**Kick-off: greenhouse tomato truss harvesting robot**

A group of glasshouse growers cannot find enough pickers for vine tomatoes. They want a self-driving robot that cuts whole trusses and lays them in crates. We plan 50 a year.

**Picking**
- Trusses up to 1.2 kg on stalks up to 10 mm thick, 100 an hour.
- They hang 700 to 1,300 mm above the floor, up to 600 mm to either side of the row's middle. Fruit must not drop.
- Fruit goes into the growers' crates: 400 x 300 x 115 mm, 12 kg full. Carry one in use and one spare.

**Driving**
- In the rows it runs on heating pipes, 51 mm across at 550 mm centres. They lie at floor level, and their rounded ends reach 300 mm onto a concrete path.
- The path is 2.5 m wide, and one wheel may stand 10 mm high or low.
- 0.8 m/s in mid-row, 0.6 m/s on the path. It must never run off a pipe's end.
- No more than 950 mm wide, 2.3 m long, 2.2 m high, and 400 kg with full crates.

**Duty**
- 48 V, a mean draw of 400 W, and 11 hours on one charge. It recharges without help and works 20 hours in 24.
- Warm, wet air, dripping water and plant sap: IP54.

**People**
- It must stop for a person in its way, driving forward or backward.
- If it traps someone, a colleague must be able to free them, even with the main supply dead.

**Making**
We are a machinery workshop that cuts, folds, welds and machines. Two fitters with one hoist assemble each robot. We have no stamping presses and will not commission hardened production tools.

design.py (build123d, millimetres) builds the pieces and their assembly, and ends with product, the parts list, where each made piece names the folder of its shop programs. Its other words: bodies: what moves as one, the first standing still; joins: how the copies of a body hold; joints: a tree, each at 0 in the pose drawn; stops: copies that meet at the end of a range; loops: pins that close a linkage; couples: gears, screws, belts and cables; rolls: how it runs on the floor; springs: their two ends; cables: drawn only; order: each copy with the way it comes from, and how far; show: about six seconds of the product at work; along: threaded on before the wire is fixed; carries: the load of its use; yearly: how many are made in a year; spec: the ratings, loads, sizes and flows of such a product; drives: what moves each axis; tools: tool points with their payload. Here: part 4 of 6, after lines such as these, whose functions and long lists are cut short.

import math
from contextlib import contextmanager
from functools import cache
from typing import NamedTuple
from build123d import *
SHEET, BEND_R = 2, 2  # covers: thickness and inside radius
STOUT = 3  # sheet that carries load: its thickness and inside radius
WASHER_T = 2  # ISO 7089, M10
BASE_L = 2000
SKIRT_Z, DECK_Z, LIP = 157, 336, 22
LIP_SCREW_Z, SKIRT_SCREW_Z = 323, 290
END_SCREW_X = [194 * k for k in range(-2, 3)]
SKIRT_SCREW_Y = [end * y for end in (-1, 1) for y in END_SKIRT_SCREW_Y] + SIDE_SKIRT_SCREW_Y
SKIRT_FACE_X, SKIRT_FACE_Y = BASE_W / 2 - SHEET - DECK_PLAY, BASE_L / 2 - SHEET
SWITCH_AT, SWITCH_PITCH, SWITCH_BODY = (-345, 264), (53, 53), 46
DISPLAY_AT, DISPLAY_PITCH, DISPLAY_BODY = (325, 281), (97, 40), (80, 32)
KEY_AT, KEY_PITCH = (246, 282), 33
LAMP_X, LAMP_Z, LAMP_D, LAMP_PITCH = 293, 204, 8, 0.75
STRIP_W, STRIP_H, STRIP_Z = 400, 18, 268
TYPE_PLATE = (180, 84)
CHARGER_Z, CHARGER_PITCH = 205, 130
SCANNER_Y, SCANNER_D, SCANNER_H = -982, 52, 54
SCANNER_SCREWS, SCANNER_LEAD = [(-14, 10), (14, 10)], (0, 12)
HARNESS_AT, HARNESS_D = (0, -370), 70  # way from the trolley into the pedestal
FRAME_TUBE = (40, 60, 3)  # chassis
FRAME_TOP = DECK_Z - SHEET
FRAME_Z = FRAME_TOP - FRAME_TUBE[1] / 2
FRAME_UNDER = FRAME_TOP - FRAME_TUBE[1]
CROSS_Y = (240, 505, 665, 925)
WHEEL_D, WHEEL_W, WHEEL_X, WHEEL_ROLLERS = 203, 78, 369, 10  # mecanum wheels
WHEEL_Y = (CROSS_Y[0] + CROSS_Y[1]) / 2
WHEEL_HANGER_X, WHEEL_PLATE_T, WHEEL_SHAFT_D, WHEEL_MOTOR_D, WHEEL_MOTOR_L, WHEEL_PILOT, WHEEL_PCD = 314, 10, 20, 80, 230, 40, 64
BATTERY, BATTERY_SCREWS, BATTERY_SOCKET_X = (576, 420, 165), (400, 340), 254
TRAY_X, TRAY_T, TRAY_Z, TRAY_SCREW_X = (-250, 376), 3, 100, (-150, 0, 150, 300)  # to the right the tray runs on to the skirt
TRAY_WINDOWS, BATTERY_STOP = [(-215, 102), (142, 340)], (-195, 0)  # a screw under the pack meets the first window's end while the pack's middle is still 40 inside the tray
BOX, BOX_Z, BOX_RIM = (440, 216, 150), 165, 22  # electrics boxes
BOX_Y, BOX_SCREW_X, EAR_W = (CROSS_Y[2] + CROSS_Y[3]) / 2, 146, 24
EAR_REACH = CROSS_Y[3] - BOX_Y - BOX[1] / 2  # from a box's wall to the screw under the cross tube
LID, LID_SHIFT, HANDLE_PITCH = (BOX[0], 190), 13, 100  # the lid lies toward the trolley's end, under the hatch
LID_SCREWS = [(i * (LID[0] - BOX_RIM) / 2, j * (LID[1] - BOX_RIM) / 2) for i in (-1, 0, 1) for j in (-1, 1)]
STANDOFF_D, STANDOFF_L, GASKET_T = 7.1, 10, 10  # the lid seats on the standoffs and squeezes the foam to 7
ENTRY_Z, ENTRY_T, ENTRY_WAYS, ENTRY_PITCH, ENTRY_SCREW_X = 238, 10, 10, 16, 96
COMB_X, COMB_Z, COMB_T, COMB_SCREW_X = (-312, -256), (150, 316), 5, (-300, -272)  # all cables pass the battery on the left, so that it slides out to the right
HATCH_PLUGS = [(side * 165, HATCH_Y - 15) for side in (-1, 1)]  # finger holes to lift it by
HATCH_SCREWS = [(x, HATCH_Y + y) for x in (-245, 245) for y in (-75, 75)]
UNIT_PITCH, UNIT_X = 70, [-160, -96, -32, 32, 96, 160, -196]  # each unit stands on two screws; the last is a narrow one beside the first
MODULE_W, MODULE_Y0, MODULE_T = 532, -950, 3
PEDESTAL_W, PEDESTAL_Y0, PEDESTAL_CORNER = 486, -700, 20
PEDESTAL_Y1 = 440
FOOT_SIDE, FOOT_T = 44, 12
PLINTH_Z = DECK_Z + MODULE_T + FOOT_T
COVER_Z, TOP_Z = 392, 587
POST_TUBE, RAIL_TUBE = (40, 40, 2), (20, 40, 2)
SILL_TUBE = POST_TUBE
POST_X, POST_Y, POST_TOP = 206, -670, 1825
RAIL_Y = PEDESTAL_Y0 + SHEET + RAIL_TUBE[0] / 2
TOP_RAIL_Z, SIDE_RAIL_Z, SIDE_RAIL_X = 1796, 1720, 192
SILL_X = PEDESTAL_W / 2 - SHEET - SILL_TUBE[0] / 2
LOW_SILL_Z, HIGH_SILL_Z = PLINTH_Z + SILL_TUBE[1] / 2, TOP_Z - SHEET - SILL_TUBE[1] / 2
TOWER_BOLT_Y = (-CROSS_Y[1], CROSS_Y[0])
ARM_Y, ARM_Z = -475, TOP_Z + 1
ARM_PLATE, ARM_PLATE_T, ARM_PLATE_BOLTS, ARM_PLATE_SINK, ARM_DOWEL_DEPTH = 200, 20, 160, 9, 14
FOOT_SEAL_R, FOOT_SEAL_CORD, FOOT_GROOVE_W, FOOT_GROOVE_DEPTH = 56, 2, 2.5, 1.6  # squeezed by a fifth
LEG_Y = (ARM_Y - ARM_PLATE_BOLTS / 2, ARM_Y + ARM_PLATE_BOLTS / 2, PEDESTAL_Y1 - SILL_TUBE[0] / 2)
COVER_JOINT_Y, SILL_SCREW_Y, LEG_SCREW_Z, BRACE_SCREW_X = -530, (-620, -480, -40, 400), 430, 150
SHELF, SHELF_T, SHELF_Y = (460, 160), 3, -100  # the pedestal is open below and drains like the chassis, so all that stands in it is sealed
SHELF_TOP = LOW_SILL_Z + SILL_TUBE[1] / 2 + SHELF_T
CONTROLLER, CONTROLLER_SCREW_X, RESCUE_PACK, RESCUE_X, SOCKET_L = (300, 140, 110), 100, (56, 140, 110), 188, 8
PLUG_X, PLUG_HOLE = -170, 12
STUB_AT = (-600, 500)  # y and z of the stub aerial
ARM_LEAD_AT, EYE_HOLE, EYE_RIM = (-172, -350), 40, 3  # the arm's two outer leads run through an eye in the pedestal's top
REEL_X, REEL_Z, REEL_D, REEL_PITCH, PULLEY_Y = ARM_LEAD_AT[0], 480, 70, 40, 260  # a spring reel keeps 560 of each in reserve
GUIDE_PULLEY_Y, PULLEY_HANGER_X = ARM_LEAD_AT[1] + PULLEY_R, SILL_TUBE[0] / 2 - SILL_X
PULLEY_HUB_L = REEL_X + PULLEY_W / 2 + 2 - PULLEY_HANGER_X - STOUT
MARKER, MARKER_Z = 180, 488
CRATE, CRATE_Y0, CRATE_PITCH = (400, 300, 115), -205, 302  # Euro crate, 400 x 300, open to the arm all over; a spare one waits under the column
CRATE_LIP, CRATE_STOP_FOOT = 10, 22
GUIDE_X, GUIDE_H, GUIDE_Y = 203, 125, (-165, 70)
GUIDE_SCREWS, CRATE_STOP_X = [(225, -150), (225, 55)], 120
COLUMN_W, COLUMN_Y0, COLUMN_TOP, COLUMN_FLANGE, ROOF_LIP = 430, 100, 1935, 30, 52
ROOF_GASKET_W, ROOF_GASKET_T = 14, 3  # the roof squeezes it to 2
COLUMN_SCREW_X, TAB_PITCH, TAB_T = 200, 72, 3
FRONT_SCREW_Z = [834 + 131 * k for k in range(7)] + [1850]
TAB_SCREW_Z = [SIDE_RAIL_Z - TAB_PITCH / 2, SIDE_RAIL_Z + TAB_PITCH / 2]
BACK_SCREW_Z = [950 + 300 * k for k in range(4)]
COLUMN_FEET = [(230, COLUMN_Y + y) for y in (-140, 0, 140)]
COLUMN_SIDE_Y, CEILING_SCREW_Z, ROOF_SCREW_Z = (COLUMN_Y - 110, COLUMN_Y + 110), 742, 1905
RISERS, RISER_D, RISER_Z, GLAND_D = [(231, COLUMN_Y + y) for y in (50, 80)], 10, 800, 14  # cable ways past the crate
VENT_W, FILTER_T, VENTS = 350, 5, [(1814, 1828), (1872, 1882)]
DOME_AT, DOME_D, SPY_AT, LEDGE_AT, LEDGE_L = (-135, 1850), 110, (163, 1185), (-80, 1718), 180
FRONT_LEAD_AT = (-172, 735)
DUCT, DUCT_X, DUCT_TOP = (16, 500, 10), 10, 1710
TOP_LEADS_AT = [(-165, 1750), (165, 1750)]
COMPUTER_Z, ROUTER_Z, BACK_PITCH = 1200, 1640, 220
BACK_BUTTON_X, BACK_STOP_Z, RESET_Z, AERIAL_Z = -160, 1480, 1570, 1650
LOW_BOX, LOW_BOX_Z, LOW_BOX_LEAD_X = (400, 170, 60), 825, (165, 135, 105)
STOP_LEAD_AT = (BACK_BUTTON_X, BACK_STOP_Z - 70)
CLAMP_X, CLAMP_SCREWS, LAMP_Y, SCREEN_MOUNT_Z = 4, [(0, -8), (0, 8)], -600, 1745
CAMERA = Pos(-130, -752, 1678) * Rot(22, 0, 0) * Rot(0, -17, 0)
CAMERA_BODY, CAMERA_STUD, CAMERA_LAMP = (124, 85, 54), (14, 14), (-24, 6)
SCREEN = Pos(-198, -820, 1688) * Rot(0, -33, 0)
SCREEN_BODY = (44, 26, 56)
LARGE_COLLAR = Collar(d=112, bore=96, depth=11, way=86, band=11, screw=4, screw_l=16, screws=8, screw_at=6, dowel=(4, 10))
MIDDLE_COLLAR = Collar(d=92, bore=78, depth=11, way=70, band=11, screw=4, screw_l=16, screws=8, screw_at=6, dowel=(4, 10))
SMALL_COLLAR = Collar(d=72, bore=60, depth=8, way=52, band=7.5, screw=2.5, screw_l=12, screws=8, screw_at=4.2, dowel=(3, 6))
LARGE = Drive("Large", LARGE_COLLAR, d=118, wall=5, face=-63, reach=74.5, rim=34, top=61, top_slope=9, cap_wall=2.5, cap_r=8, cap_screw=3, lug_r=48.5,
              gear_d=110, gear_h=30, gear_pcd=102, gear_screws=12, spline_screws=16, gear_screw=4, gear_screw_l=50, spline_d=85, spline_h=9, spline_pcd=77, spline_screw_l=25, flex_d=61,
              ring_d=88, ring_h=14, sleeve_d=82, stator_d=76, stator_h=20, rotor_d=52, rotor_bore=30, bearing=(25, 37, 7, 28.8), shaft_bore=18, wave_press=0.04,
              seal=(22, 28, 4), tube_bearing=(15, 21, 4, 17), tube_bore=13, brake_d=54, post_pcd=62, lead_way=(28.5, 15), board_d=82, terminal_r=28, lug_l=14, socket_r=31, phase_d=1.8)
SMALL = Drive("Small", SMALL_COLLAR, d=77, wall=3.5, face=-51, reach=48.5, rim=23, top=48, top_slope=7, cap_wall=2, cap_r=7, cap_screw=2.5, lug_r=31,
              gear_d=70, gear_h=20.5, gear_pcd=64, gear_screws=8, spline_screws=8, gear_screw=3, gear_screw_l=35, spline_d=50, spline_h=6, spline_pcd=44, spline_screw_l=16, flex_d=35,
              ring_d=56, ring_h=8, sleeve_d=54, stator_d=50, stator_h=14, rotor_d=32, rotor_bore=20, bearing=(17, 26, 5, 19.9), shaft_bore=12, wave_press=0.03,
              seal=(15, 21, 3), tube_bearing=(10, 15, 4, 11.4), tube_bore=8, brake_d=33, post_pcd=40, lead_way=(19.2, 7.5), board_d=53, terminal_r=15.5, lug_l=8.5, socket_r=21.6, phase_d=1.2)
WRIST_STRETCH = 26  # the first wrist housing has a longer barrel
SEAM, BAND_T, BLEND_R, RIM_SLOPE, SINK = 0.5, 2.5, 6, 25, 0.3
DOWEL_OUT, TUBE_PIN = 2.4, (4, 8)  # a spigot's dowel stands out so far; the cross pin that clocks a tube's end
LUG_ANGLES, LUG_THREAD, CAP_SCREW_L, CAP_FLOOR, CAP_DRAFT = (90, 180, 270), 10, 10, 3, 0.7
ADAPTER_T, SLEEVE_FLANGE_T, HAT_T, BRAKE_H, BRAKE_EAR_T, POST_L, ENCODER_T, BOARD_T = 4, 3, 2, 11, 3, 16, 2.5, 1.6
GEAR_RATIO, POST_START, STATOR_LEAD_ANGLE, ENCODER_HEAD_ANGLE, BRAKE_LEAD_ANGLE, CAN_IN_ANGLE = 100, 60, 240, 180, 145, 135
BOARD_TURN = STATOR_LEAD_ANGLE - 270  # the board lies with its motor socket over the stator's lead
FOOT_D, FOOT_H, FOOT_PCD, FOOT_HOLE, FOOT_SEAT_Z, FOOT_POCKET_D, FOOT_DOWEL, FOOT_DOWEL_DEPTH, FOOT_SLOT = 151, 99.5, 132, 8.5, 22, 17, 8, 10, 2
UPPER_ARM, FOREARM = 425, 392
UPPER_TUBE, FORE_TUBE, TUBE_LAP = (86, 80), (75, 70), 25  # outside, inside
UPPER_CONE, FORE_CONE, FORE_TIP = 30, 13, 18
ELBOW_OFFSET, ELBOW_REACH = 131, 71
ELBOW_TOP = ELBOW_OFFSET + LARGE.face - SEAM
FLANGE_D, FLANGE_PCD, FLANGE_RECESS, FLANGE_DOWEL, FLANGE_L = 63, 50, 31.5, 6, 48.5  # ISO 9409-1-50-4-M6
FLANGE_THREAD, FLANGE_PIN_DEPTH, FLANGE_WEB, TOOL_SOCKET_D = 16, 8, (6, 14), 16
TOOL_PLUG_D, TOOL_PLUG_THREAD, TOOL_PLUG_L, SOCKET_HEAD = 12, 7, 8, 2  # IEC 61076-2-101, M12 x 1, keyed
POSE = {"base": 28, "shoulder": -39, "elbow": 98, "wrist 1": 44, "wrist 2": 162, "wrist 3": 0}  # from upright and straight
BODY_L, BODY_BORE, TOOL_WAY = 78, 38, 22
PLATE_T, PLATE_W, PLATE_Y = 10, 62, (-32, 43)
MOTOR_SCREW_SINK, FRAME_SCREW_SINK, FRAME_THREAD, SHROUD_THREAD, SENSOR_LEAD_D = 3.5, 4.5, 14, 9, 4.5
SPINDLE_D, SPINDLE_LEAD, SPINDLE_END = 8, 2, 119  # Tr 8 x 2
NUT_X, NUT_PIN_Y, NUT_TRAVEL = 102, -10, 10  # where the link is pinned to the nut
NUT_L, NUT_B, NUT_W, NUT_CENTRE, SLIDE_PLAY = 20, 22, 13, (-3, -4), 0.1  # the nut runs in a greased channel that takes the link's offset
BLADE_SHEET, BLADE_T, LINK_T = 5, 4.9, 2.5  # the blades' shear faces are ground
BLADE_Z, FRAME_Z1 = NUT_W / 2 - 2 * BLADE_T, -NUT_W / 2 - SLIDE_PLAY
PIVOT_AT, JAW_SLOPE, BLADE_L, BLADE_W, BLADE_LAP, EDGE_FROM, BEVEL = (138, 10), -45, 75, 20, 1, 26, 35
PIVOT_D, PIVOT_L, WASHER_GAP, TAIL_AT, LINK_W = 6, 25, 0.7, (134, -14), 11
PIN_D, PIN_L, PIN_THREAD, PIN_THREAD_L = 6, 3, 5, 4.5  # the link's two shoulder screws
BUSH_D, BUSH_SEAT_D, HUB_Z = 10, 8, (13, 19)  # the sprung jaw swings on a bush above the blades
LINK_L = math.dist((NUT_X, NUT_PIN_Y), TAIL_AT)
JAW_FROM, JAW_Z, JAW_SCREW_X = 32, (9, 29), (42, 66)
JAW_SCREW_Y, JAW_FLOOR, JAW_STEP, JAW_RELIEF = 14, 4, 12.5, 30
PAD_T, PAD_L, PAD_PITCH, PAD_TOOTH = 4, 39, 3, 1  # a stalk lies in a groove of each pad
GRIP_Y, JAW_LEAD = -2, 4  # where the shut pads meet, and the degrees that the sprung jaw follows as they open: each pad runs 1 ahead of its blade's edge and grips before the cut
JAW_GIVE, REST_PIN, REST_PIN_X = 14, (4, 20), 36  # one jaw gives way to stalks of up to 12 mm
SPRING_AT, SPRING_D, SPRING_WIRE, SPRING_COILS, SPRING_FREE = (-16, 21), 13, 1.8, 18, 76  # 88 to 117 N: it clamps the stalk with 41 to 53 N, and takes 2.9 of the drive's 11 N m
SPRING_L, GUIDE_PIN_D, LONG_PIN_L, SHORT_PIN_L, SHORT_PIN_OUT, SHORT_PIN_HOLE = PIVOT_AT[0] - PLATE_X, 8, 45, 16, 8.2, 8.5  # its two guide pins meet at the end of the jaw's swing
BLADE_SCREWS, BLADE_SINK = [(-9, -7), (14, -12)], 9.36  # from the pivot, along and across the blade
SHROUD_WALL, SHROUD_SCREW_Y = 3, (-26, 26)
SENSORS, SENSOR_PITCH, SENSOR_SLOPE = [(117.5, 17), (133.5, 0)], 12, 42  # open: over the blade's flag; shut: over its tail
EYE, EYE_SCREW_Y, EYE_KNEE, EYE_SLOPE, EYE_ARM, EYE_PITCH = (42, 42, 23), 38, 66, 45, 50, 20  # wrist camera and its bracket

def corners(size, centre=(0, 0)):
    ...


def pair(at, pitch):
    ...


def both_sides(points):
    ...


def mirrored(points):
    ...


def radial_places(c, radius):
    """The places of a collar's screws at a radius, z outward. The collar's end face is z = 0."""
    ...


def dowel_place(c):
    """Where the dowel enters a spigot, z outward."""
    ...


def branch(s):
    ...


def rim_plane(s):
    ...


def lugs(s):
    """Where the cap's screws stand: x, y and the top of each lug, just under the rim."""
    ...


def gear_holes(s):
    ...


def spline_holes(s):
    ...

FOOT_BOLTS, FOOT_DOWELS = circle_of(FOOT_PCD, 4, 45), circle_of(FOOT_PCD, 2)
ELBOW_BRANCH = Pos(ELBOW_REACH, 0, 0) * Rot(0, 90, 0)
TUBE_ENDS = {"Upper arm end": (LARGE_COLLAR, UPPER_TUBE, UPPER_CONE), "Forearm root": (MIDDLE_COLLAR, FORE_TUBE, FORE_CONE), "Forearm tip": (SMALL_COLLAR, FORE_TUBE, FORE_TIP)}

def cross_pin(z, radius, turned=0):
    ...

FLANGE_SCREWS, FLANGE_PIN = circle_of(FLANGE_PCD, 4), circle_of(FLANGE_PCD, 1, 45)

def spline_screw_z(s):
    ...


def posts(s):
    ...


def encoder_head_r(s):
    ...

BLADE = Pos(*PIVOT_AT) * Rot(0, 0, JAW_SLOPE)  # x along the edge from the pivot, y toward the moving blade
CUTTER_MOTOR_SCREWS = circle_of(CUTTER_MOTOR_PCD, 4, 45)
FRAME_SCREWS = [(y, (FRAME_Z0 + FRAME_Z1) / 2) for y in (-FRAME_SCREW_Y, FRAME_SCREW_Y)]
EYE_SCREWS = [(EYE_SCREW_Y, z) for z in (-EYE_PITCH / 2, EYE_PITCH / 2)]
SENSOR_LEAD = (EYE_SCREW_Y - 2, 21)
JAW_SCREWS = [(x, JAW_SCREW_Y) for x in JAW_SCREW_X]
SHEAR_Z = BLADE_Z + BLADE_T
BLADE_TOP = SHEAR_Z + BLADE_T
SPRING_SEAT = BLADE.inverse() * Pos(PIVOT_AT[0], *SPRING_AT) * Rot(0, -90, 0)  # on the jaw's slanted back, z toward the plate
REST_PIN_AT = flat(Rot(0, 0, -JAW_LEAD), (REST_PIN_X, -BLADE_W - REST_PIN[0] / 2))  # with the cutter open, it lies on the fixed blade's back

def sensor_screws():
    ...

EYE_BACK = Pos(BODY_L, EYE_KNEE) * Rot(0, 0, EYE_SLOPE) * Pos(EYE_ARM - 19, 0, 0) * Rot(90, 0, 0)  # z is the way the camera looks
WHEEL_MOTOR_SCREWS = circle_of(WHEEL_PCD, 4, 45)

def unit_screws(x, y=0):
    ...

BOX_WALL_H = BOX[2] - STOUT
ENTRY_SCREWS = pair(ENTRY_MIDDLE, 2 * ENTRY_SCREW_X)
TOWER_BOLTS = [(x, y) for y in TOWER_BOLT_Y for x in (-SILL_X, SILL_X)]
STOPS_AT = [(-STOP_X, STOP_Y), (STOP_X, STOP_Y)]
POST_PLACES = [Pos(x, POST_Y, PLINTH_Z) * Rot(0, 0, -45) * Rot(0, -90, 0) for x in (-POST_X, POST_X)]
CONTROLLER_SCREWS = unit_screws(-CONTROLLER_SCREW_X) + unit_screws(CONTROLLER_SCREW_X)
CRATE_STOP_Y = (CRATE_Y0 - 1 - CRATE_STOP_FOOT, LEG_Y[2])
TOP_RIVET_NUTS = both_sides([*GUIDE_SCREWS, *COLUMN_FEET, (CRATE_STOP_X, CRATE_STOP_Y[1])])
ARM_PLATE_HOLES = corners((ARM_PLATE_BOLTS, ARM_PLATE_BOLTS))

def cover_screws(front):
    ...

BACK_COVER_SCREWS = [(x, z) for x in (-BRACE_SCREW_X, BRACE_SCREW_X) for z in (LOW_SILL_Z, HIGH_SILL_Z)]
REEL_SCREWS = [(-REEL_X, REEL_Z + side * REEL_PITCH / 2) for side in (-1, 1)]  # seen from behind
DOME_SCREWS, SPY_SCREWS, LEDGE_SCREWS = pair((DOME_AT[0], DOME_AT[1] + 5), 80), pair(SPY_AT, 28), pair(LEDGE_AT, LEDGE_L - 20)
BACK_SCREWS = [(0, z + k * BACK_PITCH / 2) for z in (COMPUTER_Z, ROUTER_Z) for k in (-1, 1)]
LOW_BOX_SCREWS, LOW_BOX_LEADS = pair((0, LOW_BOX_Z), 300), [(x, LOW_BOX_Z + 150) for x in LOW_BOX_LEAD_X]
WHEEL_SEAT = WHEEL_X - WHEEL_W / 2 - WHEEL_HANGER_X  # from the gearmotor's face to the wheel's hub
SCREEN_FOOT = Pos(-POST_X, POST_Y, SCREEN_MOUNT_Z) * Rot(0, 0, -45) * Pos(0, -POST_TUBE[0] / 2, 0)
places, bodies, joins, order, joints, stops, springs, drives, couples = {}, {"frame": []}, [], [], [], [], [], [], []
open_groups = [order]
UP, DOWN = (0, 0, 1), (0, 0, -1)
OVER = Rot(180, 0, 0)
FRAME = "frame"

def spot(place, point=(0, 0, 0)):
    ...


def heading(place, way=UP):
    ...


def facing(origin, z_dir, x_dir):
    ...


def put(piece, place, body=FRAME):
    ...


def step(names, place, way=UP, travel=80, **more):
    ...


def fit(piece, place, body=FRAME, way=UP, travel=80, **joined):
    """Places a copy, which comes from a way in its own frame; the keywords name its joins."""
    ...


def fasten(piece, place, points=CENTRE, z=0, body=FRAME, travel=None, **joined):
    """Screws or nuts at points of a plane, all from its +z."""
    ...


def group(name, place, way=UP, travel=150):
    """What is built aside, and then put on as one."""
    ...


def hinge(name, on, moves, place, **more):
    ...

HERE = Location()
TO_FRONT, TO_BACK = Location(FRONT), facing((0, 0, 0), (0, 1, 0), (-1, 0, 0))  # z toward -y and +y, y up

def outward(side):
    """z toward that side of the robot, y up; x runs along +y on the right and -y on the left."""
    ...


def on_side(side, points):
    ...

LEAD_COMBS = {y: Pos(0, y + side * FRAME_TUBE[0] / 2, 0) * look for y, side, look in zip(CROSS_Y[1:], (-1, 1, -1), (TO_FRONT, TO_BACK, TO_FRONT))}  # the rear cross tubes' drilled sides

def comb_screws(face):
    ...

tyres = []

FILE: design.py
def fit_wheel(body, side, end):
    face = Pos(side * WHEEL_HANGER_X, end * WHEEL_Y, WHEEL_D / 2) * outward(side)
    carrier = "rocker" if end > 0 else FRAME
    drive = [put("Wheel gearmotor", face, carrier), put("Wheel shaft", face, body)]
    step(drive, face, DOWN, 95)
    fasten("Button screw M6x20", face, WHEEL_MOTOR_SCREWS, WHEEL_PLATE_T, carrier)
    tyres.append([body, fit("Right-hand wheel" if side == end else "Left-hand wheel", face * Pos(0, 0, WHEEL_SEAT + WHEEL_W / 2), body, travel=100)])
    fit("End washer", face * Pos(0, 0, WHEEL_SEAT + WHEEL_W - 6), body)
    fasten("Hexagon bolt M8x20", face, z=WHEEL_SEAT + WHEEL_W - 3, body=body)
    hinge(body, carrier, body, Pos(side * WHEEL_X, end * WHEEL_Y, WHEEL_D / 2) * outward(-1))
    drives.append({"joint": body, "by": drive, "rated": 30, "peak": 60, "speed": 400, "brake": True})


def fit_battery():
    """For a change the right skirt comes off, and the pack is drawn out to its stop, where a lift trolley takes it."""
    wall = CROSS_Y[0] - FRAME_TUBE[0] / 2
    fit("Battery tray", HERE, way=DOWN, travel=240)
    for end, look in ((1, TO_FRONT), (-1, TO_BACK)):
        fasten("Button screw M5x16", look, [(end * x, FRAME_Z) for x in TRAY_SCREW_X], TRAY_T - wall)
        fit("Cable comb", TO_FRONT * Pos(0, 0, -end * (wall - COMB_T / 2) - COMB_T / 2), way=(0, 0, end), travel=30)
        fasten("Button screw M5x16", look, [(end * x, FRAME_Z) for x in COMB_SCREW_X], COMB_T - wall)
    for face in LEAD_COMBS.values():
        comb = put("Lead comb", Pos((face * Pos(0, 0, COMB_T / 2)).position) * TO_FRONT * Pos(0, 0, -COMB_T / 2))
        step([comb], face, travel=20)
        fasten("Button screw M5x16", face, comb_screws(face), COMB_T)
    fit("Battery", Pos(0, 0, TRAY_Z + TRAY_T), way=(1, 0, 0), travel=700)
    fasten("Cap screw M8x16", Pos(0, 0, TRAY_Z) * OVER, corners(BATTERY_SCREWS))
    fasten("Cap screw M8x16", Pos(*BATTERY_STOP, TRAY_Z + TRAY_T) * OVER)


BOX_UNITS = {-1: ["Fuse holder", "Contactor", "Contactor", "Safety controller", "Converter 24 V", "Converter 12 V", "Precharge unit"], 1: ["Wheel driver"] * 5 + ["Base controller", "Speed monitor"]}
UNIT_SIZES = {"Fuse holder": (34, 100, 90), "Contactor": (56, 100, 90), "Safety controller": (45, 100, 110), "Converter 24 V": (50, 100, 115, 7), "Converter 12 V": (40, 100, 100, 7),
              "Wheel driver": (42, 100, 115, 7), "Base controller": (36, 100, 95), "Precharge unit": (22, 100, 100), "Speed monitor": (22, 100, 115),
              "Vision computer": (210, 250, 80, 15, ((0, -BACK_PITCH / 2), (0, BACK_PITCH / 2))), "Router": (130, 245, 45, 0, ((0, -BACK_PITCH / 2), (0, BACK_PITCH / 2)))}


def end_frame(end):
    """Turns what is drawn for the front to the rear."""
    return Rot(0, 0, 90 + end * 90)


def lid_place(end):
    return end_frame(end) * Pos(0, -BOX_Y - LID_SHIFT, BOX_Z + BOX_WALL_H)

def fit_box(end):
    """Every screw is driven from outside, and has a seal under its head or a gasket round it."""
    at, top = Pos(0, end * BOX_Y, BOX_Z), lid_place(end)
    walls = {side: at * (TO_FRONT if side > 0 else TO_BACK) * Pos(0, ENTRY_Z - BOX_Z, BOX[1] / 2) for side in (-1, 1)}
    with group(f"electrics {end}", at, DOWN, 170):
        trough = fit("Box trough", at)
        for side, wall in walls.items():
            fasten("Clinch nut M4", wall * OVER, [(side * x, -z) for x, z in ENTRY_SCREWS], SHEET, press=trough)
            fasten("Box ear", Pos(0, end * BOX_Y, FRAME_UNDER) * end_frame(side), pair((0, BOX[1] / 2), 2 * BOX_SCREW_X), weld=trough)
        ends = [fit("Box end", at * outward(side) * Pos(0, 0, BOX[0] / 2 - SHEET), weld=trough) for side in (-1, 1)]
        with group(f"box rim {end}", top):
            rim = fit("Box rim", top)
            for point in LID_SCREWS:
                fit("Standoff M4x10", top * Pos(*point), way=DOWN, press=rim)
        joins.extend([rim, wall, "weld"] for wall in (trough, *ends))
        for side, wall in walls.items():
            fit("Cable entry", at * TO_FRONT * Pos(0, ENTRY_Z - BOX_Z, side * (BOX[1] + ENTRY_T) / 2 - ENTRY_T / 2), way=(0, 0, side))
            fasten("Button screw M4x16", wall, [(side * x, z) for x, z in ENTRY_SCREWS], ENTRY_T)
        open_groups[-1].append({"put": [put(BOX_UNITS[end][-1], at * Pos(UNIT_X[-1], 0, SHEET))], "path": [[BOX_RIM, 0, 0], [0, 0, 160]]})  # it slides in under the rim
        for x, unit in zip(UNIT_X, BOX_UNITS[end][:-1]):
            fit(unit, at * Pos(x, 0, SHEET), travel=160)
        fasten("Sealing screw M4x10", at * OVER, [p for x in UNIT_X for p in unit_screws(x)])
        fit("Box gasket", top * Pos(0, 0, STOUT), glue=rim)
    fasten("Button screw M5x16", Pos(0, end * BOX_Y, FRAME_UNDER) * OVER, corners((2 * BOX_SCREW_X, BOX[1] + 2 * EAR_REACH)), STOUT)


def close_box(end):
    """Lid and hatch go on last, and come off with the tower in place."""
    lid = lid_place(end) * Pos(0, 0, STANDOFF_L)
    with group(f"box lid {end}", lid):
        fit("Box lid", lid)
        fit("Lid handle", lid * Pos(0, 0, STOUT))
        fasten("Sealing screw M4x10", lid * OVER, pair((0, 0), HANDLE_PITCH))
    screws = [put("Sealing screw M4x10", lid_place(end) * Pos(*point, STANDOFF_L + STOUT)) for point in LID_SCREWS]
    open_groups[-1].append({"put": screws, "path": [[0, 0, 90], [0, end * 300, 0]]})
    hatch = fit("Hatch", end_frame(end) * Pos(0, 0, DECK_Z), travel=40)
    fasten("Plug", end_frame(end), HATCH_PLUGS, DECK_Z + MODULE_T, press=hatch)
    fasten("Countersunk screw M4x8", end_frame(end), HATCH_SCREWS, DECK_Z + MODULE_T - 0.2)


def fit_button(pieces, at, panel_t):
    """A button's head is drawn fixed, without its stroke"""
    step([put(piece, at) for piece in pieces], at)
    fit("Button nut", at * OVER * Pos(0, 0, panel_t))


def fit_stop(at):
    fit("Stop plate", at)
    fit_button(["Stop body", "Stop head"], at * Pos(0, 0, 1), SHEET + 1)


def fit_skin():
    """The screws in the end skirts' slots are tightened last, when those in the deck's lips have drawn the skirts outward."""
    for look, turned, front in ((TO_FRONT, HERE, True), (TO_BACK, Rot(0, 0, 180), False)):
        face, inside = look * Pos(0, 0, SKIRT_FACE_Y), look * Pos(0, 0, SKIRT_FACE_Y - SHEET) * Rot(0, 180, 0)
        with group("front skirt" if front else "rear skirt", face):
            skirt = fit("Front skirt" if front else "Rear skirt", turned)
            fasten("Clinch nut M5", inside, [(x, LIP_SCREW_Z) for x in END_SCREW_X], press=skirt)
            fit("Light strip", face * Pos(0, STRIP_Z), glue=skirt)
            if front:
                fasten("Clinch nut M4", inside, [(-x, z) for x, z in corners(SWITCH_PITCH, SWITCH_AT) + corners(DISPLAY_PITCH, DISPLAY_AT) + pair(KEY_AT, KEY_PITCH)], press=skirt)
                fit("Type plate", face * Pos(0, SKIRT_Z + 1 + TYPE_PLATE[1] / 2), glue=skirt)
                for side, piece, unit, at, pitch in ((-1, "Left panel", "Main switch", SWITCH_AT, SWITCH_PITCH), (1, "Right panel", "Battery display", DISPLAY_AT, DISPLAY_PITCH)):
                    fit(piece, face)
                    fit("Pilot lamp", face * Pos(side * LAMP_X, LAMP_Z, SHEET))
                    fit("Lamp nut", inside * Pos(-side * LAMP_X, LAMP_Z))
                    fit(unit, face * Pos(*at, SHEET))
                    fasten("Button screw M4x12", face, corners(pitch, at), SHEET + 4)
                fit("Key switch", face * Pos(*KEY_AT, SHEET))
                fasten("Button screw M4x12", face, pair(KEY_AT, KEY_PITCH), SHEET + 4)
            else:
                fit("Charge contacts", face * Pos(0, CHARGER_Z))
                fasten("Button screw M5x10", inside, pair((0, CHARGER_Z), CHARGER_PITCH))
    for side in (-1, 1):
        fit("Side skirt", Rot(0, 0, 90 - side * 90), way=(1, 0, 0))
        fasten("Button screw M5x16", outward(side), [(y, SKIRT_SCREW_Z) for y in SKIRT_SCREW_Y], SKIRT_FACE_X)
    with group("deck", HERE):
        deck = fit("Deck", HERE)
        fasten("Clinch nut M4", Pos(0, 0, FRAME_TOP) * OVER, [(x, end * y) for end in (-1, 1) for x, y in HATCH_SCREWS], press=deck)
        for end in (-1, 1):
            for at in STOPS_AT:
                fit_stop(end_frame(end) * Pos(*at, DECK_Z))
            fit("Scanner", end_frame(end) * Pos(0, SCANNER_Y, DECK_Z))
            fasten("Button screw M3x8", end_frame(end) * Pos(0, SCANNER_Y, FRAME_TOP) * Rot(0, 180, 0), SCANNER_SCREWS)
    for look in (TO_FRONT, TO_BACK):
        fasten("Button screw M5x10", look, [(x, LIP_SCREW_Z) for x in END_SCREW_X], BASE_L / 2)


# ---- tower
def along(side, x, z):
    """For a tube that runs along y, with its own +y toward the robot's middle."""
    return facing((side * x, 0, z), (0, 0, side), (0, 1, 0))


CAMERA_CLAMP = Pos(CLAMP_X, RAIL_Y - RAIL_TUBE[0] / 2, TOP_RAIL_Z)
RAIL_LAMP = outward(-1) * Pos(-LAMP_Y, SIDE_RAIL_Z, RAIL_TUBE[0] / 2 - SIDE_RAIL_X)
PULLEY_SEAT = Pos(PULLEY_HANGER_X, GUIDE_PULLEY_Y, REEL_Z) * outward(1)


def weld_tower():
    posts_, low, high, legs, braces = {}, {}, {}, {}, {}
    for side, place in zip((-1, 1), POST_PLACES):
        posts_[side] = fit("Post", place)
        fit("Tower foot", Pos(side * (POST_X + 5), POST_Y, PLINTH_Z - FOOT_T), way=DOWN, weld=posts_[side])
        fit("Post cap", Pos(side * POST_X, POST_Y, POST_TOP - SHEET) * Rot(0, 0, 45), weld=posts_[side])
    rails = [fit("Front rail", Pos(0, RAIL_Y, z), way=(0, -1, 0), weld=list(posts_.values())) for z in (LOW_SILL_Z, HIGH_SILL_Z)]
    for side in (-1, 1):
        low[side] = fit("Low sill", along(side, SILL_X, LOW_SILL_Z), way=(1, 0, 0), weld=posts_[side])
        for y in TOWER_BOLT_Y:
            fit("Tower foot", Pos(side * SILL_X, y, PLINTH_Z - FOOT_T), way=DOWN, weld=low[side])
        for y in LEG_Y:
            legs[side, y] = fit("Leg", facing((side * SILL_X, y, LOW_SILL_Z + SILL_TUBE[1] / 2), (0, -side, 0), UP), way=(1, 0, 0), weld=low[side])
        high[side] = fit("Right sill" if side > 0 else "Left sill", along(side, SILL_X, HIGH_SILL_Z), way=(1, 0, 0), weld=[posts_[side], *[legs[side, y] for y in LEG_Y]])
    fit("Pulley hanger", PULLEY_SEAT, weld=high[-1])
    fit("Shelf", Pos(0, SHELF_Y, SHELF_TOP - SHELF_T), travel=30, weld=list(low.values()))
    for y, z, sills in ((LEG_Y[2], LOW_SILL_Z, low), (LEG_Y[2], HIGH_SILL_Z, high), (COLUMN_Y0, HIGH_SILL_Z, high)):
        braces[y, z] = fit("Brace", Pos(0, y, z), travel=60, weld=list(sills.values()))
    for y in LEG_Y[:2]:
        at = Pos(0, y, ARM_Z - ARM_PLATE_T - SILL_TUBE[1] / 2)
        bearer = fit("Arm bearer", at, weld=[legs[-1, y], legs[1, y]])
        fasten("Bearer sleeve", at, pair((0, 0), ARM_PLATE_BOLTS), weld=bearer)
    top = fit("Pedestal top", Pos(0, 0, TOP_Z - SHEET), travel=1300, weld=[*high.values(), rails[1]])
    top_rail = fit("Top rail", Pos(0, RAIL_Y, TOP_RAIL_Z), way=(0, -1, 0), weld=list(posts_.values()))
    for side in (-1, 1):
        rail = fit("Side rail", along(side, SIDE_RAIL_X, SIDE_RAIL_Z), way=(1, 0, 0), weld=posts_[side])
        fit("Rail tab", Pos(side * COLUMN_SCREW_X, COLUMN_Y0 - TAB_T / 2, SIDE_RAIL_Z) * (TO_FRONT if side > 0 else TO_BACK) * Pos(0, 0, -TAB_T / 2), way=(0, 0, -side), weld=rail)
    fasten("Rivet nut", CAMERA_CLAMP * TO_FRONT, CLAMP_SCREWS, crimp=top_rail)
    for at, holder in ((SCREEN_FOOT * TO_FRONT, posts_[-1]), (RAIL_LAMP, rail)):
        fit("Rivet nut", at, crimp=holder)
    for side in (-1, 1):
        fasten("Rivet nut", HERE, [(side * x, y) for x, y in GUIDE_SCREWS + COLUMN_FEET], TOP_Z - SHEET, crimp=high[side])
        for points, holder in (([(y, HIGH_SILL_Z) for y in SILL_SCREW_Y], high[side]), *[([(y, LEG_SCREW_Z)], legs[side, y]) for y in LEG_Y]):
            fasten("Rivet nut", outward(side), on_side(side, points), PEDESTAL_W / 2 - SHEET, crimp=holder)
    for z in (LOW_SILL_Z, HIGH_SILL_Z):
        fasten("Rivet nut", TO_BACK, pair((0, z), 2 * BRACE_SCREW_X), PEDESTAL_Y1, crimp=braces[LEG_Y[2], z])
    fasten("Rivet nut", HERE, pair((0, CRATE_STOP_Y[1]), 2 * CRATE_STOP_X), TOP_Z - SHEET, crimp=braces[LEG_Y[2], HIGH_SILL_Z])
    fasten("Spacer washer", HERE, TOP_RIVET_NUTS, TOP_Z - SHEET)
    fit("Cable eye", Pos(*ARM_LEAD_AT, TOP_Z), press=top)
    fasten("Clinch nut M5", Pos(0, 0, TOP_Z - SHEET) * Rot(0, 180, 0), pair((0, CRATE_STOP_Y[0]), 2 * CRATE_STOP_X), press=top)
    fit("Plug", TO_FRONT * Pos(PLUG_X, LOW_SILL_Z, -PEDESTAL_Y0 - SHEET), press=rails[0])
    return posts_


COLUMN_FACE = TO_FRONT * Pos(0, 0, -COLUMN_Y0 - STOUT)  # the front panel's outer face
COLUMN_INSIDE = TO_FRONT * Pos(0, 0, -PEDESTAL_Y1)  # the back panel's inner face


def fit_column():
    """For service the ceiling comes out through the crate's tunnel and the roof lifts off; with the plugs pulled, the back comes off with its units."""
    behind = Rot(0, 180, 0)
    with group("column", HERE, (0, 1, 0), 400):
        with group("column front", COLUMN_FACE):
            panel = fit("Column front", COLUMN_FACE * Pos(0, 0, -SHEET))
            step([put(piece, COLUMN_FACE * Pos(*DOME_AT)) for piece in ("Dome base", "Dome")], COLUMN_FACE)
            fit("Column camera", COLUMN_FACE * Pos(*SPY_AT))
            fit("Work light", COLUMN_FACE * Pos(*LEDGE_AT))
            fit("Cable duct", COLUMN_FACE * Pos(DUCT_X, DUCT_TOP - DUCT[1] / 2), glue=panel)
            fasten("Button screw M4x10", COLUMN_FACE * behind, mirrored(DOME_SCREWS + SPY_SCREWS + LEDGE_SCREWS), SHEET)
            fasten("Large grommet", COLUMN_FACE, TOP_LEADS_AT, press=panel)
            fasten("Small grommet", COLUMN_FACE, [FRONT_LEAD_AT], press=panel)
            for z0, z1 in VENTS:
                fit("Vent filter", COLUMN_FACE * behind * Pos(0, (z0 + z1) / 2, SHEET), glue=panel)
        for side, piece in ((-1, "Left column side"), (1, "Right column side")):
            with group(piece.lower(), HERE, (side, 0, 0)):
                wall = fit(piece, HERE)
                fasten("Clinch nut M4", COLUMN_INSIDE, [(side * COLUMN_SCREW_X, z) for z in BACK_SCREW_Z], STOUT, press=wall)
                fasten("Large grommet", outward(side), on_side(side, [(y, RISER_Z) for _, y in RISERS]), COLUMN_W / 2, press=wall)
            fasten("Tapping screw 4.2x9.5", COLUMN_FACE, [(side * COLUMN_SCREW_X, z) for z in FRONT_SCREW_Z], STOUT)
        fit("Tunnel ceiling", HERE, way=DOWN, travel=200)
        for side in (-1, 1):
            fasten("Tapping screw 4.2x9.5", outward(side), on_side(side, [(y, CEILING_SCREW_Z) for y in COLUMN_SIDE_Y]), COLUMN_W / 2)
    fasten("Button screw M5x16", HERE, both_sides(COLUMN_FEET), TOP_Z + STOUT)
    for side, sill in ((-1, "Left sill-1"), (1, "Right sill-1")):
        fasten("Sill grommet", HERE, [(side * x, y) for x, y in RISERS], TOP_Z + STOUT, travel=55, press=sill)
    fasten("Tapping screw 4.2x13", COLUMN_FACE, both_sides([(COLUMN_SCREW_X, z) for z in TAB_SCREW_Z]), STOUT + TAB_T)
    outside = COLUMN_INSIDE * behind * Pos(0, 0, SHEET)
    with group("column back", outside):
        back = fit("Column back", COLUMN_INSIDE * Pos(0, 0, -SHEET))
        fasten("Small grommet", outside, mirrored([*LOW_BOX_LEADS, STOP_LEAD_AT]), press=back)
        fit("Vision computer", COLUMN_INSIDE * Pos(0, COMPUTER_Z))
        fit("Router", COLUMN_INSIDE * Pos(0, ROUTER_Z))
        fasten("Button screw M4x10", outside, BACK_SCREWS)
        fit("Low box", outside * Pos(0, LOW_BOX_Z) * Rot(0, 0, 180))
        fasten("Button screw M4x10", COLUMN_INSIDE, LOW_BOX_SCREWS)
        fit_stop(outside * Pos(-BACK_BUTTON_X, BACK_STOP_Z))
        fit_button(["Reset button"], outside * Pos(-BACK_BUTTON_X, RESET_Z), SHEET)
        fit_button(["Aerial"], outside * Pos(-BACK_BUTTON_X, AERIAL_Z) * Rot(0, 0, 180), SHEET)
    fasten("Button screw M4x10", outside, both_sides([(COLUMN_SCREW_X, z) for z in BACK_SCREW_Z]))
    with group("roof", HERE):
        roof = fit("Column roof", HERE)
        fit("Roof gasket", Pos(0, 0, COLUMN_TOP - SHEET - ROOF_GASKET_T), way=DOWN, glue=roof)
    for side in (-1, 1):
        fasten("Tapping screw 4.2x9.5", outward(side), on_side(side, [(y, ROOF_SCREW_Z) for y in COLUMN_SIDE_Y]), COLUMN_W / 2 + SHEET)


ARM_SEAT, ON_SHELF = Pos(0, ARM_Y, ARM_Z), Pos(0, SHELF_Y, SHELF_TOP)


def fit_tower():
    plate = fit("Module plate", Pos(0, 0, DECK_Z))
    fit("Harness grommet", Pos(*HARNESS_AT, DECK_Z + MODULE_T), press=plate)
    with group("tower", HERE):
        posts_ = weld_tower()
        fit("Arm controller", ON_SHELF, way=(1, 0, 0), travel=440)
        fit("Rescue pack", ON_SHELF * Pos(RESCUE_X, 0, 0), way=(1, 0, 0), travel=100)
        fasten("Button screw M4x10", ON_SHELF * OVER, CONTROLLER_SCREWS + unit_screws(RESCUE_X), SHELF_T)
        hub, sheave = PULLEY_SEAT * Pos(0, 0, STOUT), Pos(REEL_X, GUIDE_PULLEY_Y, REEL_Z) * outward(1)
        step([put("Pulley hub", hub), put("Pulley sheave", sheave, "guide pulley")], hub, travel=40)
        fasten("Cap screw M8x50", hub, z=PULLEY_HUB_L, travel=60)
        fasten("Lock nut M8", PULLEY_SEAT * OVER)
        hinge("guide pulley", FRAME, "guide pulley", sheave)
        with group("arm plate", ARM_SEAT):
            fit("Arm plate", ARM_SEAT)
            fit("Base gland", ARM_SEAT * OVER * Pos(0, 0, ARM_PLATE_T))
        fasten("Cap screw M8x65", ARM_SEAT, ARM_PLATE_HOLES, -ARM_PLATE_SINK, travel=80)
        fasten("Lock nut M8", ARM_SEAT * OVER, ARM_PLATE_HOLES, ARM_PLATE_T + SILL_TUBE[1])
    fasten("Washer M10", Rot(0, 180, 0), TOWER_BOLTS, -FRAME_UNDER, travel=20)
    fasten("Hexagon bolt M10x80", Rot(0, 180, 0), TOWER_BOLTS, WASHER_T - FRAME_UNDER, travel=85)
    with group("front cover", HERE, (0, -1, 0), 200):
        cover = fit("Front cover", HERE)
        fit("Marker", TO_FRONT * Pos(0, MARKER_Z, -PEDESTAL_Y0), glue=cover)
    stub = outward(-1) * Pos(-STUB_AT[0], STUB_AT[1], PEDESTAL_W / 2)
    fit("Stub aerial", stub)
    open_groups[-1].append({"put": [put("Lamp nut", stub * OVER * Pos(0, 0, SHEET))], "path": [[50, 0, 0], [0, ARM_Y - STUB_AT[0], 0], [-120, 0, 0]]})  # in between the legs
    for side in (-1, 1):
        fit("Side cover", Pos(side * (PEDESTAL_W - SHEET) / 2 - SHEET / 2, 0, 0) * outward(1), way=(0, 0, side))
        fasten("Button screw M5x16", outward(side), on_side(side, cover_screws(True) + cover_screws(False)), PEDESTAL_W / 2)
    fit_column()
    with group("back cover", TO_BACK, UP, 260):
        fit("Back cover", TO_BACK * Pos(0, 0, PEDESTAL_Y1))
        fit("Lead reel", Pos(REEL_X, PEDESTAL_Y1, REEL_Z) * TO_FRONT)
        fasten("Button screw M4x10", TO_BACK, REEL_SCREWS, PEDESTAL_Y1 + SHEET)
    fasten("Button screw M5x16", TO_BACK, BACK_COVER_SCREWS, PEDESTAL_Y1 + SHEET)
    for side in (-1, 1):
        fit("Crate guide", Pos(0, sum(GUIDE_Y) / 2, TOP_Z) * Rot(0, 0, 90 - side * 90))
    fasten("Button screw M5x16", HERE, both_sides(GUIDE_SCREWS), TOP_Z + STOUT)
    for end, y, screw in zip((-1, 1), CRATE_STOP_Y, ("Button screw M5x10", "Button screw M5x16")):
        fit("Crate stop", Pos(0, y, TOP_Z) * end_frame(end), travel=30)
        fasten(screw, HERE, pair((0, y), 2 * CRATE_STOP_X), TOP_Z + SHEET)
    for k, path in enumerate(([[0, 0, GUIDE_H + 20], [500, 0, 0]], [[0, 0, CRATE_LIP + 4], [0, 400, 0]])):  # a full crate lifts straight out, and the spare slides forward
        crate = put("Crate", Pos(0, CRATE_Y0 + CRATE[1] / 2 + k * CRATE_PITCH, TOP_Z))
        open_groups[-1].append({"put": [crate], "path": path})
        joins.append([crate, "Pedestal top-1", "rests"])
    with group("camera rig", CAMERA_CLAMP, (0, -1, 0)):
        fit("Tower camera", CAMERA)
        fit("Spot lamp", CAMERA * outward(1) * Pos(*CAMERA_LAMP, CAMERA_BODY[0] / 2))
        step([put("Camera arm", CAMERA_CLAMP)], CAMERA, (1, 0, 0))
    fasten("Button screw M5x20", CAMERA_CLAMP * TO_FRONT, CLAMP_SCREWS, 10)
    fit("Spot lamp", RAIL_LAMP)
    fit("Screen mount", SCREEN_FOOT, way=(0, -1, 0))
    fasten("Button screw M5x20", SCREEN_FOOT * TO_FRONT, z=8)
    fit("Screen camera", SCREEN, way=(0, -1, 0))
    fasten("Button screw M4x16", SCREEN * outward(-1), z=SCREEN_BODY[0] / 2 + 8)
    for side, piece, z in POST_TIES:
        tie(put(piece, Pos(side * POST_X, POST_Y, z) * Rot(0, 0, 90 - side * 45)), posts_[side])


POST_TIES = [(-1, "Lead tie", 895), (1, "Post tie", 1768)]


def tie(name, around):
    open_groups[-1].append({"put": [name], "in_place": "tied"})
    joins.append([name, around, "tie"])


# ---- arm: each joint's frame has its housing; the same frame turned by the joint's angle has its output
OUT_1 = ARM_SEAT * Pos(0, 0, FOOT_H + SEAM - LARGE.face)
JOINT_1 = OUT_1 * Rot(0, 0, POSE["base"])
OUT_2 = JOINT_1 * branch(LARGE) * Pos(0, 0, SEAM - LARGE.face)
JOINT_2 = OUT_2 * Rot(0, 0, 180 + POSE["shoulder"])
JOINT_3 = JOINT_2 * Pos(UPPER_ARM, 0, 0) * Rot(0, 0, 180)
OUT_3 = JOINT_3 * Rot(0, 0, 180 + POSE["elbow"])
ELBOW = OUT_3 * Pos(0, 0, -ELBOW_OFFSET)
JOINT_4 = ELBOW * Pos(FOREARM, 0, 0) * Rot(0, 180, 0)
OUT_4 = JOINT_4 * Rot(0, 0, POSE["wrist 1"])
JOINT_5 = OUT_4 * Pos(0, 0, SMALL.face - WRIST_STRETCH - SEAM) * branch(SMALL).inverse()
OUT_5 = JOINT_5 * Rot(0, 0, POSE["wrist 2"])
JOINT_6 = OUT_5 * Pos(0, 0, SMALL.face - SEAM) * branch(SMALL).inverse()
OUT_6 = JOINT_6 * Rot(0, 0, POSE["wrist 3"])
FLANGE = OUT_6 * Pos(0, 0, SMALL.face - SEAM - FLANGE_L)
TOOL = FLANGE * facing((0, 0, 0), (0, -1, 0), DOWN)
LINKS = [FRAME, "shoulder link", "upper arm", "forearm", "wrist link 1", "wrist link 2", "tool"]
ARM_AXES = {  # size, housing, stretch, the housing's frame and link, the output's frame and link, range
    "base": (LARGE, "Large housing", 0, JOINT_1, LINKS[1], OUT_1, LINKS[0], 360),
    "shoulder": (LARGE, "Large housing", 0, JOINT_2, LINKS[2], OUT_2, LINKS[1], 360),
    "elbow": (LARGE, "Large housing", 0, JOINT_3, LINKS[2], OUT_3, LINKS[3], 160),
    "wrist 1": (SMALL, "Long housing", WRIST_STRETCH, JOINT_4, LINKS[3], OUT_4, LINKS[4], 360),
    "wrist 2": (SMALL, "Small housing", 0, JOINT_5, LINKS[4], OUT_5, LINKS[5], 360),
    "wrist 3": (SMALL, "Small housing", 0, JOINT_6, LINKS[5], OUT_6, LINKS[6], 360),
}
# The ranges are the joints' own. At work the controller keeps the arm off itself, the trolley, the posts and the crate, and within the slack of its two outer leads.
RATINGS = {LARGE: (108, 150), SMALL: (14, 28)}  # N m, lasting and peak


def fit_bearing(piece, place, way, inner_body, outer_body):
    rings = [put(piece + " inner", place, inner_body), put(piece + " outer", place, outer_body)]
    step(rings, place, way)
    return rings


def clock(c, at, body, spigot):
    """A spigot's dowel; m6 in an H7 hole, drawn at its nominal size"""
    fit("Dowel {}x{}".format(*c.dowel), at * dowel_place(c) * Pos(0, 0, DOWEL_OUT - c.dowel[1]), body, travel=20, press=spigot)


def build_joint(axis):
    s, housing_piece, stretch, shell, link, out, out_link, reach = ARM_AXES[axis]
    at, out, rotor_body, named = shell * Pos(0, 0, -stretch), out * Pos(0, 0, -stretch), axis + " rotor", lambda piece: f"{s.name} {piece}"
    housing = fit(housing_piece, shell, link)
    with group(axis + " motor", at, DOWN, 170):
        sleeve = fit(named("motor sleeve"), at, link)
        stator = fit(named("stator"), at, link, DOWN, glue=sleeve)
        fit(named("preload spring"), at * Pos(0, 0, s.rear_bearing_z + s.bearing[2]), link, DOWN)
        with group(rotor_body, at, DOWN):
            shaft = fit(named("rotor shaft"), at, rotor_body)
            rotor = fit(named("rotor"), at, rotor_body, glue=shaft)
            front, rear = [fit_bearing(named("bearing"), at * Pos(0, 0, z), way, rotor_body, link) for z, way in ((s.gear_top, DOWN), (s.rear_bearing_z, UP))]
            inner, outer = fit_bearing(named("tube bearing"), at * Pos(0, 0, s.shaft_top - s.tube_bearing[2]), UP, out_link, rotor_body)
        with group(axis + " adapter", at, DOWN):
            adapter = fit(named("adapter"), at, link)
            open_groups[-1].append({"put": [put(named("adapter seal"), at * Pos(0, 0, s.seat), link)], "in_place": "opened"})
        joins.extend([[front[0], shaft, "press"], [rear[0], shaft, "press"], [front[1], adapter, "glue"], [outer, shaft, "glue"]])
        brake = [put(named("brake"), at, link), put(named("brake hub"), at, rotor_body)]
        step(brake, at)
        joins.append([brake[1], shaft, "glue"])
        fasten("Board post", at, posts(s), s.end + BRAKE_EAR_T, link)
        fit(named("motor encoder ring"), at, rotor_body, glue=brake[1])
    gear = [put(named("flexspline"), at, link), put(named("crossed roller outer"), at, link), put(named("wave generator"), at, rotor_body),
            put(named("circular spline"), out, out_link), put(named("crossed roller inner"), out, out_link)]
    step(gear, at, DOWN)
    joins.append([gear[2], shaft, "press"])
    fasten(f"Cap screw M{s.gear_screw}x{s.gear_screw_l}", at * OVER, gear_holes(s), s.gear_h - s.gear_top, link, 70)
    with group(axis + " output", out, DOWN):
        output = fit(named("output flange"), out, out_link)
        fit(named("shaft seal"), out * Pos(0, 0, s.face - s.seal[2]), out_link, press=output)
        wire_tube = fit(named("wire tube"), out, out_link, press=output)
        clock(s.collar, out * Pos(0, 0, s.face - SEAM), out_link, output)
    joins.append([inner, wire_tube, "glue"])
    fasten(f"Cap screw M{s.gear_screw}x{s.spline_screw_l}", out * OVER, spline_holes(s), -spline_screw_z(s), out_link)
    fit(named("output encoder ring"), out, out_link, glue=wire_tube)
    with group(axis + " board", at):
        board = fit(named("driver board"), at * Pos(0, 0, s.board_z) * Rot(0, 0, BOARD_TURN), link)
        fit("Encoder head", at * Rot(0, 0, ENCODER_HEAD_ANGLE) * Pos(encoder_head_r(s), 0, s.board_z), link, DOWN, solder=board)
    fasten("Button screw M3x6", at, posts(s), s.board_z + BOARD_T, link)
    fit(named("cap gasket"), shell * Location(rim_plane(s)), link, glue=housing)
    parent, child = sorted((link, out_link), key=LINKS.index)
    hinge(axis, parent, child, shell, range=[-reach - POSE[axis], reach - POSE[axis]])
    hinge(rotor_body, link, rotor_body, shell)
    couples.append({"follows": rotor_body, "drive": axis, "ratio": (GEAR_RATIO + 1) * (1 if child == out_link else -1), "between": [gear[2], gear[3] if child == out_link else gear[0]], "unit": True})
    drives.append({"joint": axis, "by": [stator, rotor], "rated": RATINGS[s][0], "peak": RATINGS[s][1], "speed": 180, "brake": True})
    return housing


def close_joint(axis):
    """The caps go on when the whole arm is wired."""
    s, _, _, shell, link, *_ = ARM_AXES[axis]
    aside = [heading(shell, (-120, 0, 0))] * (axis == "wrist 3")  # this one lies under the forearm
    open_groups[-1].append({"put": [put(f"{s.name} cap", shell, link)], "path": [heading(shell, (0, 0, 45 if aside else 120)), *aside]})
    for x, y, z in lugs(s):
        fasten(f"Cap screw M{s.cap_screw}x{CAP_SCREW_L}", shell, [(x, y)], z + CAP_FLOOR, link, 60)


BANDS = {LARGE_COLLAR: "Large", MIDDLE_COLLAR: "Middle", SMALL_COLLAR: "Small"}


def close_collar(c, at, body, on, turns=False):
    for place in radial_places(c, c.d / 2 - SINK):
        fasten(f"Countersunk screw M{c.screw}x{c.screw_l}", at * place, body=body)
    band = put(BANDS[c] + (" lip band" if turns else " band"), at, body)
    open_groups[-1].append({"put": [band], "in_place": "opened"})
    joins.append([band, on, "clamp"])  # it grips by its own stretch


def add_joint(axis, collar, way, body=None, on=None, turns=True):
    """Builds a joint aside, pushes it onto the arm and screws the collar. Without on, the collar is the joint's own branch."""
    with group(axis + " joint", collar, way, 40):
        housing = build_joint(axis)
    close_collar(ARM_AXES[axis][0].collar, collar, body or ARM_AXES[axis][4], on or housing, turns)
    return housing


def add_tube(title, piece, ends, root, tip, cone, body):
    with group(title, root, UP, 40):
        arm_tube = fit(piece, root * Pos(0, 0, cone), body)
        for end, place in zip(ends, (root, tip)):
            c, size, length = TUBE_ENDS[end]
            name = fit(end, place, body, DOWN, glue=arm_tube)
            fit("Dowel {}x{}".format(*TUBE_PIN), place * cross_pin(length + TUBE_LAP / 2, size[0] / 2 - TUBE_PIN[1]), body, travel=20, press=name)
            clock(c, place, body, name)
    return arm_tube

def fit_arm():
    for point in FOOT_DOWELS:
        fit("Dowel 8x20", ARM_SEAT * Pos(*point, 1 - ARM_DOWEL_DEPTH), press="Arm plate-1")  # m6 in a blind H7 hole, drawn at its nominal size
    fit("Foot seal", ARM_SEAT * Pos(0, 0, FOOT_SEAL_CORD / 2 - FOOT_GROOVE_DEPTH))
    foot = fit("Arm foot", ARM_SEAT)
    fasten("Cap screw M8x40", ARM_SEAT, FOOT_BOLTS, FOOT_SEAT_Z, travel=120)
    base = add_joint("base", ARM_SEAT * Pos(0, 0, FOOT_H), UP, FRAME, foot)
    shoulder = add_joint("shoulder", JOINT_1 * branch(LARGE), UP, LINKS[1], base)
    upper = add_tube("upper arm tube", "Upper arm tube", ["Upper arm end"] * 2, JOINT_2 * branch(LARGE), JOINT_3 * branch(LARGE), UPPER_CONE, LINKS[2])
    close_collar(LARGE_COLLAR, JOINT_2 * branch(LARGE), LINKS[2], shoulder)
    add_joint("elbow", JOINT_3 * branch(LARGE), DOWN, turns=False)
    elbow = fit("Elbow", ELBOW, LINKS[3], DOWN, 40)
    close_collar(LARGE_COLLAR, ELBOW * Pos(0, 0, ELBOW_TOP), LINKS[3], elbow, True)
    fore = add_tube("forearm tube", "Forearm tube", ["Forearm root", "Forearm tip"], ELBOW * ELBOW_BRANCH, JOINT_4 * branch(SMALL), FORE_CONE, LINKS[3])
    close_collar(MIDDLE_COLLAR, ELBOW * ELBOW_BRANCH, LINKS[3], elbow)
    wrist = add_joint("wrist 1", JOINT_4 * branch(SMALL), DOWN, turns=False)
    add_joint("wrist 2", JOINT_5 * branch(SMALL), DOWN)
    add_joint("wrist 3", JOINT_6 * branch(SMALL), DOWN)
    with group("tool flange", FLANGE, DOWN, 40):
        tool_flange = fit("Tool flange", FLANGE, "tool")
        fit("Tool socket", FLANGE * Pos(0, 0, FLANGE_WEB[0]), "tool", DOWN)
        fit("Socket nut", FLANGE * Pos(0, 0, FLANGE_WEB[1]), "tool")
    close_collar(SMALL_COLLAR, FLANGE * Pos(0, 0, FLANGE_L), "tool", tool_flange, True)
    for axis in ARM_AXES:
        close_joint(axis)
    tie(put("Upper arm tie", UPPER_TIE, LINKS[2]), upper)
    tie(put("Forearm tie", FORE_TIE, LINKS[3]), fore)
    tie(put("Wrist tie", WRIST_TIE, LINKS[3]), wrist)
    return tool_flange


UPPER_TIE = JOINT_2 * Pos(305, 0, 0) * Rot(0, 90, 0) * Rot(0, 0, 160)
FORE_TIE = ELBOW * Pos(312, 0, 0) * Rot(0, 90, 0) * Rot(0, 0, 130)
WRIST_TIE = JOINT_4 * Pos(0, 0, -62) * OVER * Rot(0, 0, -59)
TOOL_AXIS = TOOL * outward(1)  # z out of the flange
TOOL_PLUG_Z = SOCKET_HEAD - FLANGE_WEB[0]


def fit_cutter(tool_flange):
    """The pigtail is plugged in with body and drive held just off the flange; its slack then folds into the room behind the motor."""
    fit("Dowel 6x14", FLANGE * Pos(*FLANGE_PIN[0], -7), "tool", DOWN, press=tool_flange)
    fit("Tool plug", TOOL_AXIS * Pos(0, 0, TOOL_PLUG_Z), "tool")
    plate, nut = TOOL_AXIS * Pos(0, 0, BODY_L), TOOL * Pos(NUT_X, 0, 0)
    with group("cutter drive", plate):
        motor_plate = fit("Motor plate", plate, "tool")
        fit("Tool grommet", plate * Pos(*SENSOR_LEAD) * OVER, "tool", press=motor_plate)
        motor = [put("Cutter motor", plate, "tool"), put("Lead screw", plate, "lead screw")]
        step(motor, plate, DOWN)
        fasten("Cap screw M3x12", plate, CUTTER_MOTOR_SCREWS, PLATE_T - MOTOR_SCREW_SINK, "tool")
        lead_nut = fit("Lead nut", nut, "lead nut", (1, 0, 0))
        fit("Cutter frame", TOOL, "tool", DOWN)
        fasten("Cap screw M4x16", plate * Rot(0, 180, 0), mirrored(FRAME_SCREWS), -FRAME_SCREW_SINK, "tool")
        fit("Tool body", TOOL_AXIS, "tool", DOWN)
    fasten("Cap screw M6x100", plate, FLANGE_SCREWS, PLATE_T, "tool", 110)
    shear = TOOL * BLADE * Pos(0, 0, SHEAR_Z)
    fixed_blade = fit("Fixed blade", shear, "tool")
    fasten("Countersunk screw M4x12", shear, BLADE_SCREWS, -0.2, "tool")
    fit("Moving blade", shear, "blade")
    fit("Wave washer", shear * Pos(0, 0, BLADE_T), "tool")
    slope = math.degrees(math.atan2(TAIL_AT[1] - NUT_PIN_Y, TAIL_AT[0] - NUT_X))
    link = TOOL * Pos(NUT_X, NUT_PIN_Y, NUT_W / 2 + (PIN_L - LINK_T) / 2) * Rot(0, 0, slope)
    fit("Cutter link", link, "cutter link")
    for x, body in ((0, "lead nut"), (LINK_L, "blade")):
        fit("Link screw", link * Pos(x, 0, (PIN_L + LINK_T) / 2), body)
    long_pin = fit(f"Dowel {GUIDE_PIN_D}x{LONG_PIN_L}", plate * Pos(*SPRING_AT), "tool", press=motor_plate)
    spring = fit("Jaw spring", plate * Pos(*SPRING_AT, PLATE_T), "tool")
    jaws, seat = TOOL * BLADE, TOOL * BLADE * SPRING_SEAT
    pad = lambda side: jaws * facing(((BLADE_L + JAW_FROM) / 2, GRIP_Y + side * PAD_T, sum(JAW_Z) / 2), (0, -side, 0), (1, 0, 0))
    open_groups.append([])
    jaw = fit("Sprung jaw", jaws, "sprung jaw")
    fit("Jaw pad", pad(-1), "sprung jaw", glue=jaw)
    short_pin = fit(f"Dowel {GUIDE_PIN_D}x{SHORT_PIN_L}", seat * Pos(0, 0, SHORT_PIN_OUT - SHORT_PIN_L), "sprung jaw", press=jaw)
    fit("Jaw bush", jaws, "tool", DOWN)
    steps = open_groups.pop()
    open_groups[-1] += [{"group": "sprung jaw", "steps": steps}, {"put": ["@sprung jaw"], "path": [heading(TOOL, (SHORT_PIN_OUT + 2, 0, 0)), heading(TOOL, (0, 0, 50))]}]
    fit("Pivot screw", jaws * Pos(0, 0, HUB_Z[1]), "tool")
    rest_pin = fit("Dowel {}x{}".format(*REST_PIN), jaws * Pos(*REST_PIN_AT, BLADE_Z + 0.8), "sprung jaw", DOWN, 30, press=jaw)
    with group("moving jaw", jaws):
        jaw = fit("Moving jaw", jaws, "blade")
        fit("Jaw pad", pad(1), "blade", glue=jaw)
    fasten("Cap screw M3x8", jaws, JAW_SCREWS, BLADE_TOP + JAW_FLOOR, "blade")
    hinge("sprung jaw", "tool", "sprung jaw", jaws * Pos(0, 0, sum(HUB_Z) / 2), range=[-JAW_GIVE, JAW_LEAD], after={"cutter": NUT_TRAVEL})
    stops.extend([{"joint": "sprung jaw", "at": JAW_LEAD, "between": [rest_pin, fixed_blade]}, {"joint": "sprung jaw", "at": -JAW_GIVE, "between": [short_pin, long_pin]}])
    springs.append({"copy": spring, "from": ["tool", spot(plate, (*SPRING_AT, PLATE_T))], "to": ["sprung jaw", spot(seat)]})
    with group("wrist camera", plate, DOWN, 12):
        fit("Camera bracket", TOOL, "tool")
        fit("Wrist camera", TOOL * EYE_BACK, "tool")
        fasten("Button screw M3x8", TOOL * EYE_BACK * OVER, [(0, -EYE_PITCH / 2), (0, EYE_PITCH / 2)], STOUT, "tool")
    fasten("Button screw M3x8", plate * OVER, EYE_SCREWS, STOUT, "tool", 12)
    for side, piece in ((1, "Near shroud"), (-1, "Far shroud")):
        face = TOOL * Rot(90 - side * 90, 0, 0) * Pos(0, 0, PLATE_W / 2 + SHROUD_WALL)
        with group(piece.lower(), face):
            fit(piece, face, "tool")
            if side > 0:
                for at in SENSORS:
                    fit("Limit sensor", face * Pos(*at, -SHROUD_WALL) * Rot(0, 0, SENSOR_SLOPE), "tool", DOWN)
                fasten("Button screw M2.5x8", face, sensor_screws(), body="tool")
        fasten("Button screw M3x8", face, [(BODY_L + PLATE_T / 2, side * y) for y in SHROUD_SCREW_Y], body="tool")
    joints.append({"name": "cutter", "type": "slide", "on": "tool", "moves": "lead nut", "at": spot(nut), "axis": heading(plate), "range": [0, NUT_TRAVEL]})
    hinge("lead screw", "tool", "lead screw", plate)
    hinge("blade", "tool", "blade", shear, range=[0, 24])
    hinge("cutter link", "lead nut", "cutter link", link, range=[-2, 2])
    couples.append({"follows": "lead screw", "drive": "cutter", "ratio": -360 / SPINDLE_LEAD, "between": [motor[1], lead_nut], "unit": True})
    # The link's offset cocks the nut: even dry, at a friction of 0.2, the link gets 460 and 690 N. After the jaw's spring that is 150 and 250 N at the tool point, and a 12 mm stalk takes 60 to 230.
    drives.append({"joint": "cutter", "by": motor, "rated": 600, "peak": 900, "speed": 18})  # the screw locks itself, so the truss stays held without current
    return {"between": ["cutter link", "blade"], "at": spot(link, (LINK_L, 0, 0)), "axis": heading(link)}
